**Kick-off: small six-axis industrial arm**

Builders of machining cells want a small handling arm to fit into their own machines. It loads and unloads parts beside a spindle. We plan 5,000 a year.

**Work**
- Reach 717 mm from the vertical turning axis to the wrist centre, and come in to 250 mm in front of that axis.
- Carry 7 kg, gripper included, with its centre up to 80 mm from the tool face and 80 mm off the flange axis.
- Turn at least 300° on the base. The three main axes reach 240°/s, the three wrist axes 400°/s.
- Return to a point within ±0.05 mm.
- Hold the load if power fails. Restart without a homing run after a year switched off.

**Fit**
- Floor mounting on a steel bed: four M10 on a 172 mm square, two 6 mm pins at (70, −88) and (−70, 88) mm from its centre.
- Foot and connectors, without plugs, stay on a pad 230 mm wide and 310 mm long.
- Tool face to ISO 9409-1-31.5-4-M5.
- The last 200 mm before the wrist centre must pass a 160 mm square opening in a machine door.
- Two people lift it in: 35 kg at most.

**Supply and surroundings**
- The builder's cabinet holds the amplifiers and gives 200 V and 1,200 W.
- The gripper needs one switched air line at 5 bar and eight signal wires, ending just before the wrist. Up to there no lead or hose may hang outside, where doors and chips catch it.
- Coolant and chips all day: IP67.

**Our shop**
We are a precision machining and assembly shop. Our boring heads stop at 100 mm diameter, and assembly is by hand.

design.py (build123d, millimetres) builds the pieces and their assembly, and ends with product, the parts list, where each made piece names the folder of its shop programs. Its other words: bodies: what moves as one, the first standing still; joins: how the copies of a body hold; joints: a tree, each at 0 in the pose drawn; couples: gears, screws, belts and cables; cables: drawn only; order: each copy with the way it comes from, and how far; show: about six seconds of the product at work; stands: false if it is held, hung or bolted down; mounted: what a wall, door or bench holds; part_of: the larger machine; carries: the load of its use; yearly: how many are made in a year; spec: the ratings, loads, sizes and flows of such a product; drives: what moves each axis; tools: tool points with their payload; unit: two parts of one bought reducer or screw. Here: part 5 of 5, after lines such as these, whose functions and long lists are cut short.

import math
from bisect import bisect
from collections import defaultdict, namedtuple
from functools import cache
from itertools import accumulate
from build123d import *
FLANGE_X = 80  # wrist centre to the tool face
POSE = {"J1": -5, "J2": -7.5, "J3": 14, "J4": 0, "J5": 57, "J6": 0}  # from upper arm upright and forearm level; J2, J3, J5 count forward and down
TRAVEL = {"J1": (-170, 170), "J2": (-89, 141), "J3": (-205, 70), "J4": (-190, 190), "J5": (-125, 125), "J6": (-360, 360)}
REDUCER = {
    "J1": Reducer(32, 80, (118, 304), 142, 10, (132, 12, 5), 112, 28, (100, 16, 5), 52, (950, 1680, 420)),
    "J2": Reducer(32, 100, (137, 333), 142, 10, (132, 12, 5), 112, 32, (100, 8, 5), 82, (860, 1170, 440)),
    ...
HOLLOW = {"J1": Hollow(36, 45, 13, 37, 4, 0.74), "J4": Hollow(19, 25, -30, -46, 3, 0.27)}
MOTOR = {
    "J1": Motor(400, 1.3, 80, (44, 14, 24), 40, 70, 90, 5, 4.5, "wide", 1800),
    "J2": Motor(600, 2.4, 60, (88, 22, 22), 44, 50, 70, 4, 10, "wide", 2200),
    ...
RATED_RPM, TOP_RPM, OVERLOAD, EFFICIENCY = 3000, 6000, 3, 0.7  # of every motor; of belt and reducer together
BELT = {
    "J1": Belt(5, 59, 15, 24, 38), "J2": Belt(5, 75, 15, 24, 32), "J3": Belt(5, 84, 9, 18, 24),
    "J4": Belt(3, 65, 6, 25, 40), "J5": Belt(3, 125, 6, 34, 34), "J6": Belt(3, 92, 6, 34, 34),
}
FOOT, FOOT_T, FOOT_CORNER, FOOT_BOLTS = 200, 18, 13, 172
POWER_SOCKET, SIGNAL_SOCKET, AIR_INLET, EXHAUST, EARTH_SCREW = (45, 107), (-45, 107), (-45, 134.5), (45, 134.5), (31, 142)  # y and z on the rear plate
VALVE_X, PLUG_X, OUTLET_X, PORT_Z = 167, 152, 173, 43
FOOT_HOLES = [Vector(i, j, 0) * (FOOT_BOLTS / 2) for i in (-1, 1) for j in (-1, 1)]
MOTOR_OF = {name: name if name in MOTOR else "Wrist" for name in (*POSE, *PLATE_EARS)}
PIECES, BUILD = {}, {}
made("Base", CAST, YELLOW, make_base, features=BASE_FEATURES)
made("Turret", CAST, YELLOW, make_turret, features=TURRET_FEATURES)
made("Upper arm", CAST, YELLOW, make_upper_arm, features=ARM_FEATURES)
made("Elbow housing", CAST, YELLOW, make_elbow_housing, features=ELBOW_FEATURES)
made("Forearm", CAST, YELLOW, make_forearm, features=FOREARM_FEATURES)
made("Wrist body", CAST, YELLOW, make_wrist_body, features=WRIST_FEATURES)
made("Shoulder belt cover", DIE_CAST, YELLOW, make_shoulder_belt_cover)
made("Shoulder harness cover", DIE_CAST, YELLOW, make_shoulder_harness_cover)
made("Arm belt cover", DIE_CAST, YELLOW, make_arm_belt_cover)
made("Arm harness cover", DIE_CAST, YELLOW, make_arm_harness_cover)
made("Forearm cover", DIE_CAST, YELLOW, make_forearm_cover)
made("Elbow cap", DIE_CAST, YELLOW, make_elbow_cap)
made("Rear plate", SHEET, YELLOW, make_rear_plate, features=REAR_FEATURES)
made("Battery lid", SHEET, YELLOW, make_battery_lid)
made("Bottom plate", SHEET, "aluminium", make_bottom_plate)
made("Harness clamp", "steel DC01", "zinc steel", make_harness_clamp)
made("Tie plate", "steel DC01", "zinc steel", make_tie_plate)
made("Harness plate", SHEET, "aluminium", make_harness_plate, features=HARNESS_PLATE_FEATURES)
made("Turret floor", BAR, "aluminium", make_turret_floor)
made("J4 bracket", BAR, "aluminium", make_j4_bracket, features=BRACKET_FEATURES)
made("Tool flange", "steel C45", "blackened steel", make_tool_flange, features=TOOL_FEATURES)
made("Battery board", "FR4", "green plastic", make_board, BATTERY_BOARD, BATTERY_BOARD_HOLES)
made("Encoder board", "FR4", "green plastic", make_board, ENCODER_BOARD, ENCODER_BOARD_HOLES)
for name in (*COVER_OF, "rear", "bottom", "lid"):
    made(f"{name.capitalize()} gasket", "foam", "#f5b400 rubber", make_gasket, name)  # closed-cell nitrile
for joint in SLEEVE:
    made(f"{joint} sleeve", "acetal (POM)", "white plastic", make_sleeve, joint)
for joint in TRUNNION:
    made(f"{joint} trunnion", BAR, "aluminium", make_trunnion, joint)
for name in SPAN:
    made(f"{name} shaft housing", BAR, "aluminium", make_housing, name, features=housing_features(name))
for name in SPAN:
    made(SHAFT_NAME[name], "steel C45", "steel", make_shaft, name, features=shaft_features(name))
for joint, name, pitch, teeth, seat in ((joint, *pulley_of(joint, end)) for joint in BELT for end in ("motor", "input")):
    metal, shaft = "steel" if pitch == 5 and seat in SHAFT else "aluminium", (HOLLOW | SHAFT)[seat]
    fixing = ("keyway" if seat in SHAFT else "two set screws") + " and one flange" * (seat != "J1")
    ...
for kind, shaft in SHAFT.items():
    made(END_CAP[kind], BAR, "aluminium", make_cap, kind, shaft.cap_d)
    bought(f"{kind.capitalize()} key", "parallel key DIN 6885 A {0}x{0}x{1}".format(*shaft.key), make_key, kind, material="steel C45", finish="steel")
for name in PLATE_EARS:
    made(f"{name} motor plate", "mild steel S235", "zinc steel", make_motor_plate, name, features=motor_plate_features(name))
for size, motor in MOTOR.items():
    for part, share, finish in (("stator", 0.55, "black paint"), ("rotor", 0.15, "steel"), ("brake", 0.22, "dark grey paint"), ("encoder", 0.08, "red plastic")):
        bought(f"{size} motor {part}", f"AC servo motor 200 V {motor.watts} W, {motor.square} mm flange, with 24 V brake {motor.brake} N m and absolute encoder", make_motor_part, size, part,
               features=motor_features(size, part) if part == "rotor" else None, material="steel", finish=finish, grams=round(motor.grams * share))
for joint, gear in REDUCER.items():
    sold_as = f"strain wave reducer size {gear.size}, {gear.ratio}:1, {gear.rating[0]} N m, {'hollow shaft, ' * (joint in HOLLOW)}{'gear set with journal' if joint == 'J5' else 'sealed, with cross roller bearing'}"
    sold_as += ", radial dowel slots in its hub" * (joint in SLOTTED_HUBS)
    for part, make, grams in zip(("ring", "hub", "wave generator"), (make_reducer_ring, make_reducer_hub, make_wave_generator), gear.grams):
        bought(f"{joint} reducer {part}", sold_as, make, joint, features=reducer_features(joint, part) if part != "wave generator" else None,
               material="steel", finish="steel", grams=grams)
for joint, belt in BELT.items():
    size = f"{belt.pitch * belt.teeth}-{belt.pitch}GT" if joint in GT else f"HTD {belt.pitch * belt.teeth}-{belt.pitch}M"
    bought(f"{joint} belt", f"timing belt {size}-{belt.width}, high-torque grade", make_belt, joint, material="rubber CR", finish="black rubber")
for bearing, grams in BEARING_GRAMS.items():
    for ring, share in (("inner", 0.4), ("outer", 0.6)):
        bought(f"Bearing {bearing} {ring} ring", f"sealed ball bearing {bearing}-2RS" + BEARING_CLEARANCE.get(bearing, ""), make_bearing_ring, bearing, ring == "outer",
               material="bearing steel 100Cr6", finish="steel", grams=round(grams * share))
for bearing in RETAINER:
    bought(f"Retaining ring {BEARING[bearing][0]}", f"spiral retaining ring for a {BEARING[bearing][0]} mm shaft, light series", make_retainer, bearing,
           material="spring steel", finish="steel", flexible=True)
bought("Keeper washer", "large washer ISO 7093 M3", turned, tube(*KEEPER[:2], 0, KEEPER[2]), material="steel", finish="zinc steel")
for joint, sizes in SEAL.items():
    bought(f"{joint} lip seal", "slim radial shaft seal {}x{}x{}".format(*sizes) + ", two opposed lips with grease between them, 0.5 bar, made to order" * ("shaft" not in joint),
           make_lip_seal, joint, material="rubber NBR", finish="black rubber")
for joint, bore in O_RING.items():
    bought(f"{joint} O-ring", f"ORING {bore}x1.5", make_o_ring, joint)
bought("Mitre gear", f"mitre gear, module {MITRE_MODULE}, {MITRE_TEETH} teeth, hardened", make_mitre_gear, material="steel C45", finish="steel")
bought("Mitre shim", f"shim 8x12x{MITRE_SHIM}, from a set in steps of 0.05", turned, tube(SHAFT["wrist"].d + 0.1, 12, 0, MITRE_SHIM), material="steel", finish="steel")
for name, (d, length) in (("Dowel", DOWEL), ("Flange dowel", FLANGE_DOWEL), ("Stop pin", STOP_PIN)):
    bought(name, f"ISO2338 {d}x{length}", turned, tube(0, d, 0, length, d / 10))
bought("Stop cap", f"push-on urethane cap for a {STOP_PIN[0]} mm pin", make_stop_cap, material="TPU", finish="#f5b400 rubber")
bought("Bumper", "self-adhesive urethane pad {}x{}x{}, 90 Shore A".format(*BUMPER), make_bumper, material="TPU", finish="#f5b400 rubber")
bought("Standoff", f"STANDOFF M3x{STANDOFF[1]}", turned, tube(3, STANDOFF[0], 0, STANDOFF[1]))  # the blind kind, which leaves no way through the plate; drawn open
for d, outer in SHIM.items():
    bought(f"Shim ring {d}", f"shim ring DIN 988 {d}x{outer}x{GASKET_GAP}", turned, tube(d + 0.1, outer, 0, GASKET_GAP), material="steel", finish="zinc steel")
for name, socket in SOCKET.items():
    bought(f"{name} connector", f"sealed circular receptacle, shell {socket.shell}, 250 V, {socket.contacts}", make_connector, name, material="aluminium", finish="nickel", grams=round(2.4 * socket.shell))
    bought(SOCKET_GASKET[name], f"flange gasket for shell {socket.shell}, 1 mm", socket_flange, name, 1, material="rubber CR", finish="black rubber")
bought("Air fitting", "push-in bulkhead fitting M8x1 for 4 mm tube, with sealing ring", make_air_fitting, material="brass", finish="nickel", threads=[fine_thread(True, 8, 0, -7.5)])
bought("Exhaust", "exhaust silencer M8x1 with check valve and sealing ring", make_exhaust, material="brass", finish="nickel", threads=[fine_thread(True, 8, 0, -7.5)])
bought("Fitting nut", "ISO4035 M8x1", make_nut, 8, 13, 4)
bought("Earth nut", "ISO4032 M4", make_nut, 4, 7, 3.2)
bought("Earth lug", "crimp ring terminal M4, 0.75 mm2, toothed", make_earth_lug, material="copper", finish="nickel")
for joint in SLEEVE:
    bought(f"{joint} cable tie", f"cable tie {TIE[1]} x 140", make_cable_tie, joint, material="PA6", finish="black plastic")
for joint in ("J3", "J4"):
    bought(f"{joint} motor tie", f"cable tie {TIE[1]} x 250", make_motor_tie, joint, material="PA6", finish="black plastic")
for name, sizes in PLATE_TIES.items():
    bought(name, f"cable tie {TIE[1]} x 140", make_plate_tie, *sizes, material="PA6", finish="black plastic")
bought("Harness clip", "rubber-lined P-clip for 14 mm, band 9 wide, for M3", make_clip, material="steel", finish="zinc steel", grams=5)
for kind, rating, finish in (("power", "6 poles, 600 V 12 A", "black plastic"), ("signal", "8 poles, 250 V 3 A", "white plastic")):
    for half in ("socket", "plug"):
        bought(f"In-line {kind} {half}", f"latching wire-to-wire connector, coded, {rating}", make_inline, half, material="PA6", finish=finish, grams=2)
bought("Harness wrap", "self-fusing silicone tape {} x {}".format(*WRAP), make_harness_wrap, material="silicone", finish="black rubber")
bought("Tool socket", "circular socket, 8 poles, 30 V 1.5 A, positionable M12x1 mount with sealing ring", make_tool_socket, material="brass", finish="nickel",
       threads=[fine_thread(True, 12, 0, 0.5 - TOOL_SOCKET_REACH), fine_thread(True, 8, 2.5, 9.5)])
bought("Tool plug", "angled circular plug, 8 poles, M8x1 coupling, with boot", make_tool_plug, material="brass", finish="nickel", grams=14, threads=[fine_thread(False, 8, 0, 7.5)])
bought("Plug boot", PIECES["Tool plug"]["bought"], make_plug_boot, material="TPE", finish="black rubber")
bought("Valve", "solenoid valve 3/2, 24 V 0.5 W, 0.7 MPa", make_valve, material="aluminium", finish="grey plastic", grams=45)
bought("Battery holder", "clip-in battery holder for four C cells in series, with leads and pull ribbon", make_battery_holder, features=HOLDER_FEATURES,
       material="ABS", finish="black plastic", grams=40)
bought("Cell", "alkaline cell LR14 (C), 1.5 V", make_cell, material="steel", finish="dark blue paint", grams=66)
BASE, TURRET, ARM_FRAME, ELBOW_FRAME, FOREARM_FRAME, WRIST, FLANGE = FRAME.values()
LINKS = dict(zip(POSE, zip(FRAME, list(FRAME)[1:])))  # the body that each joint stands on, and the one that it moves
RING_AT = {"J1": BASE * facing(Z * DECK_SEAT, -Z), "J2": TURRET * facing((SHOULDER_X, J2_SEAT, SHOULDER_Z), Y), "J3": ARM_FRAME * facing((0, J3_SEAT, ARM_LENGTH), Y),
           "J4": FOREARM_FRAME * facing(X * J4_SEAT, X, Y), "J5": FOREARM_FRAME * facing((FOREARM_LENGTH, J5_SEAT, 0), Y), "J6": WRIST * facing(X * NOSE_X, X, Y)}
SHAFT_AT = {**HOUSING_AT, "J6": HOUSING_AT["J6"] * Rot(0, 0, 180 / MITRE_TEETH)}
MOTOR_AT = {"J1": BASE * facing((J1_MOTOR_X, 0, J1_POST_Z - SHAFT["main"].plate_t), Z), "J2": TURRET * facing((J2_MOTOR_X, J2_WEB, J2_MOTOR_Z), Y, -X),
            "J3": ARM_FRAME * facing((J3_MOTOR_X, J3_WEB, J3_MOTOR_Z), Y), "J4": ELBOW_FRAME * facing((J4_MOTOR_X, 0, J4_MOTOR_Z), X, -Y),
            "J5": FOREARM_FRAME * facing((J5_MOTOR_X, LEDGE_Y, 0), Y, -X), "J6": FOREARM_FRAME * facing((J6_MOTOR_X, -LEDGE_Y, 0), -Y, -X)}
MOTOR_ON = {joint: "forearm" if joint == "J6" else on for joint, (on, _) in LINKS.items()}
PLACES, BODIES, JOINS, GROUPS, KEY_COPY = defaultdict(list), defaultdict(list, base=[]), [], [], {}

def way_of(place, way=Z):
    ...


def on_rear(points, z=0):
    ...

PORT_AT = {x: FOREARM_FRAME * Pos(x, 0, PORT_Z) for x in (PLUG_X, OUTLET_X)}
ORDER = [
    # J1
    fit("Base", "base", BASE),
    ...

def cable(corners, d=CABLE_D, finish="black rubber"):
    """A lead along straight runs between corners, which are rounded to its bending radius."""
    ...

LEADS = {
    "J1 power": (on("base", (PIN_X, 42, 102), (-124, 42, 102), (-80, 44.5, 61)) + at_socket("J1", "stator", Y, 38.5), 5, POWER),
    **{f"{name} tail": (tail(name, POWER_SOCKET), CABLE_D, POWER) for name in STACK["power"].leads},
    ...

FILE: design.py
# ================================================================ motion
def output(joint):
    """Rated and peak N m, whichever of motor and reducer gives less, and degrees a second."""
    gear, belt = REDUCER[joint], BELT[joint]
    step, drag = belt.input_teeth / belt.motor_teeth, HOLLOW[joint].drag if joint in HOLLOW else 0
    torque = MOTOR[MOTOR_OF[joint]].watts / (RATED_RPM * math.tau / 60) * step
    rated, peak = ((load * torque - drag) * gear.ratio * EFFICIENCY for load in (1, OVERLOAD))
    return {"rated": min(gear.rating[0], round(rated, 1)), "peak": min(gear.rating[1], round(peak)), "speed": round(6 * TOP_RPM / (gear.ratio * step))}


FOOT_BOLT_COPIES = [f"Foot bolt-{k + 1}" for k in range(len(FOOT_HOLES))]
AXIS = {joint: way_of(at) * (-1 if joint == "J1" else 1) for joint, at in RING_AT.items()}


def hinge(name, on, moves, place, axis, **more):
    return {"name": name, "type": "hinge", "on": on, "moves": moves, "at": tuple(place.position), "axis": tuple(axis), **more}


def copies(name):
    make, sizes = BUILD[name]
    piece = make(*sizes)
    return [place * piece for place in PLACES[name]]


if __name__ == "__main__":
    assembly = Compound(children=[
        *copies("Base"),  # Base
        *copies("Turret"),  # Turret
        *copies("Upper arm"),  # Upper arm
        *copies("Elbow housing"),  # Elbow housing
        *copies("Forearm"),  # Forearm
        *copies("Wrist body"),  # Wrist body
        *copies("Shoulder belt cover"),  # Shoulder belt cover
        *copies("Shoulder harness cover"),  # Shoulder harness cover
        *copies("Arm belt cover"),  # Arm belt cover
        *copies("Arm harness cover"),  # Arm harness cover
        *copies("Forearm cover"),  # Forearm cover
        *copies("Elbow cap"),  # Elbow cap
        *copies("Rear plate"),  # Rear plate
        *copies("Battery lid"),  # Battery lid
        *copies("Bottom plate"),  # Bottom plate
        *copies("Harness clamp"),  # Harness clamp
        *copies("Tie plate"),  # Tie plate
        *copies("Harness plate"),  # Harness plate
        *copies("Turret floor"),  # Turret floor
        *copies("J4 bracket"),  # J4 bracket
        *copies("Tool flange"),  # Tool flange
        *copies("Battery board"),  # Battery board
        *copies("Encoder board"),  # Encoder board
        *copies("Shoulder gasket"),  # Shoulder gasket
        *copies("Shoulder belt gasket"),  # Shoulder belt gasket
        *copies("Arm belt gasket"),  # Arm belt gasket
        *copies("Arm harness gasket"),  # Arm harness gasket
        *copies("Forearm gasket"),  # Forearm gasket
        *copies("Elbow gasket"),  # Elbow gasket
        *copies("Rear gasket"),  # Rear gasket
        *copies("Bottom gasket"),  # Bottom gasket
        *copies("Lid gasket"),  # Lid gasket
        *copies("J1 sleeve"),  # J1 sleeve
        *copies("J4 sleeve"),  # J4 sleeve
        *copies("J2 trunnion"),  # J2 trunnion
        *copies("J3 trunnion"),  # J3 trunnion
        *copies("J2 shaft housing"),  # J2 shaft housing
        *copies("J3 shaft housing"),  # J3 shaft housing
        *copies("J5 shaft housing"),  # J5 shaft housing
        *copies("J6 shaft housing"),  # J6 shaft housing
        *copies("Cross shaft housing"),  # Cross shaft housing
        *copies("J2 input shaft"),  # J2 input shaft
        *copies("Main input shaft"),  # Main input shaft
        *copies("J5 input shaft"),  # J5 input shaft
        *copies("J6 input shaft"),  # J6 input shaft
        *copies("Cross shaft"),  # Cross shaft
        *copies("Pulley 24T"),  # Pulley 24T
        *copies("Pulley cap 24T"),  # Pulley cap 24T
        *copies("J1 hollow pulley"),  # J1 hollow pulley
        *copies("Wide pulley 24T"),  # Wide pulley 24T
        *copies("Wide pulley 32T"),  # Wide pulley 32T
        *copies("Pulley cap 32T"),  # Pulley cap 32T
        *copies("Pulley 18T"),  # Pulley 18T
        *copies("Pulley cap 18T"),  # Pulley cap 18T
        *copies("Pulley 25T"),  # Pulley 25T
        *copies("J4 hollow pulley"),  # J4 hollow pulley
        *copies("Pulley 34T"),  # Pulley 34T
        *copies("Pulley cap 34T"),  # Pulley cap 34T
        *copies("Main end cap"),  # Main end cap
        *copies("Main key"),  # Main key
        *copies("Wrist end cap"),  # Wrist end cap
        *copies("Wrist key"),  # Wrist key
        *copies("Wide key"),  # Wide key
        *copies("J1 motor plate"),  # J1 motor plate
        *copies("J2 motor plate"),  # J2 motor plate
        *copies("J3 motor plate"),  # J3 motor plate
        *copies("J4 motor plate"),  # J4 motor plate
        *copies("Wrist motor plate"),  # Wrist motor plate
        *copies("J1 motor stator"),  # J1 motor stator
        *copies("J1 motor rotor"),  # J1 motor rotor
        *copies("J1 motor brake"),  # J1 motor brake
        *copies("J1 motor encoder"),  # J1 motor encoder
        *copies("J2 motor stator"),  # J2 motor stator
        *copies("J2 motor rotor"),  # J2 motor rotor
        *copies("J2 motor brake"),  # J2 motor brake
        *copies("J2 motor encoder"),  # J2 motor encoder
        *copies("J3 motor stator"),  # J3 motor stator
        *copies("J3 motor rotor"),  # J3 motor rotor
        *copies("J3 motor brake"),  # J3 motor brake
        *copies("J3 motor encoder"),  # J3 motor encoder
        *copies("J4 motor stator"),  # J4 motor stator
        *copies("J4 motor rotor"),  # J4 motor rotor
        *copies("J4 motor brake"),  # J4 motor brake
        *copies("J4 motor encoder"),  # J4 motor encoder
        *copies("Wrist motor stator"),  # Wrist motor stator
        *copies("Wrist motor rotor"),  # Wrist motor rotor
        *copies("Wrist motor brake"),  # Wrist motor brake
        *copies("Wrist motor encoder"),  # Wrist motor encoder
        *copies("J1 reducer ring"),  # J1 reducer ring
        *copies("J1 reducer hub"),  # J1 reducer hub
        *copies("J1 reducer wave generator"),  # J1 reducer wave generator
        *copies("J2 reducer ring"),  # J2 reducer ring
        *copies("J2 reducer hub"),  # J2 reducer hub
        *copies("J2 reducer wave generator"),  # J2 reducer wave generator
        *copies("J3 reducer ring"),  # J3 reducer ring
        *copies("J3 reducer hub"),  # J3 reducer hub
        *copies("J3 reducer wave generator"),  # J3 reducer wave generator
        *copies("J4 reducer ring"),  # J4 reducer ring
        *copies("J4 reducer hub"),  # J4 reducer hub
        *copies("J4 reducer wave generator"),  # J4 reducer wave generator
        *copies("J5 reducer ring"),  # J5 reducer ring
        *copies("J5 reducer hub"),  # J5 reducer hub
        *copies("J5 reducer wave generator"),  # J5 reducer wave generator
        *copies("J6 reducer ring"),  # J6 reducer ring
        *copies("J6 reducer hub"),  # J6 reducer hub
        *copies("J6 reducer wave generator"),  # J6 reducer wave generator
        *copies("J1 belt"),  # J1 belt
        *copies("J2 belt"),  # J2 belt
        *copies("J3 belt"),  # J3 belt
        *copies("J4 belt"),  # J4 belt
        *copies("J5 belt"),  # J5 belt
        *copies("J6 belt"),  # J6 belt
        *copies("Bearing 6800 inner ring"),  # Bearing 6800 inner ring
        *copies("Bearing 6800 outer ring"),  # Bearing 6800 outer ring
        *copies("Bearing 6903 inner ring"),  # Bearing 6903 inner ring
        *copies("Bearing 6903 outer ring"),  # Bearing 6903 outer ring
        *copies("Bearing 6809 inner ring"),  # Bearing 6809 inner ring
        *copies("Bearing 6809 outer ring"),  # Bearing 6809 outer ring
        *copies("Bearing 6710 inner ring"),  # Bearing 6710 inner ring
        *copies("Bearing 6710 outer ring"),  # Bearing 6710 outer ring
        *copies("Bearing 6713 inner ring"),  # Bearing 6713 inner ring
        *copies("Bearing 6713 outer ring"),  # Bearing 6713 outer ring
        *copies("Bearing 6820 inner ring"),  # Bearing 6820 inner ring
        *copies("Bearing 6820 outer ring"),  # Bearing 6820 outer ring
        *copies("Retaining ring 45"),  # Retaining ring 45
        *copies("Retaining ring 65"),  # Retaining ring 65
        *copies("Retaining ring 100"),  # Retaining ring 100
        *copies("Keeper washer"),  # Keeper washer
        *copies("J1 lip seal"),  # J1 lip seal
        *copies("J2 lip seal"),  # J2 lip seal
        *copies("J3 lip seal"),  # J3 lip seal
        *copies("J4 lip seal"),  # J4 lip seal
        *copies("J5 lip seal"),  # J5 lip seal
        *copies("Wrist lip seal"),  # Wrist lip seal
        *copies("Main shaft lip seal"),  # Main shaft lip seal
        *copies("Wrist shaft lip seal"),  # Wrist shaft lip seal
        *copies("J2 O-ring"),  # J2 O-ring
        *copies("J3 O-ring"),  # J3 O-ring
        *copies("J5 O-ring"),  # J5 O-ring
        *copies("J6 O-ring"),  # J6 O-ring
        *copies("J2 trunnion O-ring"),  # J2 trunnion O-ring
        *copies("J3 trunnion O-ring"),  # J3 trunnion O-ring
        *copies("Tool flange O-ring"),  # Tool flange O-ring
        *copies("Mitre gear"),  # Mitre gear
        *copies("Mitre shim"),  # Mitre shim
        *copies("Dowel"),  # Dowel
        *copies("Flange dowel"),  # Flange dowel
        *copies("Stop pin"),  # Stop pin
        *copies("Stop cap"),  # Stop cap
        *copies("Bumper"),  # Bumper
        *copies("Standoff"),  # Standoff
        *copies("Shim ring 3"),  # Shim ring 3
        *copies("Shim ring 4"),  # Shim ring 4
        *copies("Power connector"),  # Power connector
        *copies("Power connector gasket"),  # Power connector gasket
        *copies("Signal connector"),  # Signal connector
        *copies("Connector gasket"),  # Connector gasket
        *copies("Air fitting"),  # Air fitting
        *copies("Exhaust"),  # Exhaust
        *copies("Fitting nut"),  # Fitting nut
        *copies("Earth nut"),  # Earth nut
        *copies("Earth lug"),  # Earth lug
        *copies("J1 cable tie"),  # J1 cable tie
        *copies("J4 cable tie"),  # J4 cable tie
        *copies("J3 motor tie"),  # J3 motor tie
        *copies("J4 motor tie"),  # J4 motor tie
        *copies("Arm cable tie"),  # Arm cable tie
        *copies("Arm stack tie"),  # Arm stack tie
        *copies("Power stack tie"),  # Power stack tie
        *copies("Signal stack tie"),  # Signal stack tie
        *copies("Harness clip"),  # Harness clip
        *copies("In-line power socket"),  # In-line power socket
        *copies("In-line power plug"),  # In-line power plug
        *copies("In-line signal socket"),  # In-line signal socket
        *copies("In-line signal plug"),  # In-line signal plug
        *copies("Harness wrap"),  # Harness wrap
        *copies("Tool socket"),  # Tool socket
        *copies("Tool plug"),  # Tool plug
        *copies("Plug boot"),  # Plug boot
        *copies("Valve"),  # Valve
        *copies("Battery holder"),  # Battery holder
        *copies("Cell"),  # Cell
        *copies("Set screw M4x4"),  # Set screw M4x4
        *copies("Cap screw M5x16"),  # Cap screw M5x16
        *copies("Cap screw M6x25"),  # Cap screw M6x25
        *copies("Cap screw M5x10"),  # Cap screw M5x10
        *copies("Countersunk screw M4x10"),  # Countersunk screw M4x10
        *copies("Washer M6"),  # Washer M6
        *copies("Cap screw M6x16"),  # Cap screw M6x16
        *copies("Cap screw M4x10"),  # Cap screw M4x10
        *copies("Washer M5"),  # Washer M5
        *copies("Washer M4"),  # Washer M4
        *copies("Cap screw M4x14"),  # Cap screw M4x14
        *copies("Set screw M4x6"),  # Set screw M4x6
        *copies("Cap screw M5x22"),  # Cap screw M5x22
        *copies("Cap screw M5x20"),  # Cap screw M5x20
        *copies("Cap screw M4x30"),  # Cap screw M4x30
        *copies("Set screw M3x3"),  # Set screw M3x3
        *copies("Cap screw M3x20"),  # Cap screw M3x20
        *copies("Cap screw M3x12"),  # Cap screw M3x12
        *copies("Cap screw M3x25"),  # Cap screw M3x25
        *copies("Set screw M3x4"),  # Set screw M3x4
        *copies("Cap screw M3x14"),  # Cap screw M3x14
        *copies("Countersunk screw M3x8"),  # Countersunk screw M3x8
        *copies("Cap screw M3x40"),  # Cap screw M3x40
        *copies("Cap screw M2.5x20"),  # Cap screw M2.5x20
        *copies("Cap screw M2.5x14"),  # Cap screw M2.5x14
        *copies("Cap screw M4x60"),  # Cap screw M4x60
        *copies("Cap screw M3x8"),  # Cap screw M3x8
        *copies("Washer M3"),  # Washer M3
        *copies("Cap screw M3x10"),  # Cap screw M3x10
        *copies("Earth screw"),  # Earth screw
        *copies("Cap screw M3x6"),  # Cap screw M3x6
        *copies("Button screw M4x12"),  # Button screw M4x12
        *copies("Button screw M3x6"),  # Button screw M3x6
        *copies("Cap screw M4x12"),  # Cap screw M4x12
        *copies("Washer M10"),  # Washer M10
        *copies("Foot bolt"),  # Foot bolt
    ])

product = {
    "name": "Six-axis industrial arm, 717 mm reach, 7 kg",
    "yearly": 5000,
    "pieces": PIECES,
    "bodies": dict(BODIES),
    "joins": JOINS,
    "joints": [
        # The controller keeps these ranges; the stop pin and the pads meet 1 to 1.5 degrees beyond those of J1 to J3. It also keeps two zones free: J2 ends at 138 over
        # the connector box (J1 beyond 130), and J3 at 60 while the tool plug looks at the upper arm (J4 beyond 120).
        *(hinge(joint, *LINKS[joint], RING_AT[joint], AXIS[joint], range=[end - POSE[joint] for end in TRAVEL[joint]]) for joint in POSE),
        *(hinge(f"{joint} input", LINKS[joint][0], f"{joint} input", RING_AT[joint], AXIS[joint]) for joint in POSE),
        hinge("cross shaft", "wrist", "cross shaft", SHAFT_AT["Cross"], way_of(SHAFT_AT["Cross"])),
        *(hinge(f"{joint} rotor", MOTOR_ON[joint], f"{joint} rotor", at, way_of(at)) for joint, at in MOTOR_AT.items()),
    ],
    "couples": [
        *({"follows": f"{joint} input", "drive": joint, "ratio": -gear.ratio, "unit": True,
           "between": [f"{joint} reducer wave generator-1", f"{joint} reducer {'ring' if joint == 'J4' else 'hub'}-1"]} for joint, gear in REDUCER.items()),
        {"follows": "cross shaft", "drive": "J6 input", "ratio": -1, "between": [KEY_COPY["cross shaft gear"], KEY_COPY["J6 input gear"]]},
        # The J6 belt passes J5, so its motor turns with both; a couple names one drive, and "with" below names the other
        *({"follows": f"{joint} rotor", "drive": drive, "between": [KEY_COPY[f"{joint} rotor pulley"], KEY_COPY[f"{drive} pulley"]], "belt": f"{joint} belt-1"}
          for joint, drive in ((joint, "cross shaft" if joint == "J6" else f"{joint} input") for joint in POSE)),
    ],
    "drives": [{"joint": joint, "by": [KEY_COPY[f"{joint} stator"], KEY_COPY[f"{joint} rotor"]], **output(joint), "brake": True,
                **({"with": "J5"} if joint == "J6" else {})} for joint in POSE],
    # Load diagram: the 7 kg have their centre within 90 mm of the J6 axis and 100 mm of the tool face, where every drive holds them on its rated torque
    "tools": [{"on": "Tool flange-1", "at": tuple((FLANGE * Pos(FLANGE_X, 0, 0)).position), "payload_kg": 7}],
    "carries": [{"on": ["Tool flange-1"], "newtons": 69}],  # the payload's weight
    "cables": [cable(*lead) for lead in LEADS.values()],
    "order": GROUPS + ORDER,
    "show": [
        {"move": {"J1": -50, "J2": 45, "J3": -10, "J5": -9}, "seconds": 1},
        {"move": {"J2": 62, "J3": -2, "J5": -34, "J6": 90}, "seconds": 0.7},
        {"move": {"J2": 10, "J3": -20, "J5": 20}, "seconds": 0.8},
        {"move": {"J1": 125, "J2": 20, "J3": -35, "J4": 180, "J5": -25, "J6": -180}, "seconds": 1.5},
        {"move": {"J2": 55, "J3": -62, "J5": -57}, "seconds": 0.8},
        {"move": {joint: 0 for joint in POSE}, "seconds": 1.4},
    ],
    "stands": False,
    "mounted": ["Base-1", *FOOT_BOLT_COPIES],
    "part_of": "robot cell",
    "spec": {"grams": 27000, "volts": 200, "watts": 1200, "ip": 67, "mates": [["Tool flange-1", "PCD 31.5"], ["Base-1", f"holes {FOOT_BOLTS}"]],
             "flows": [{"of": "air", "bar": 5, "in": tuple(on_rear([AIR_INLET], -5)[0].position), "out": tuple((PORT_AT[OUTLET_X] * Pos(0, 0, 5)).position), "bore": 2.5}]},
}
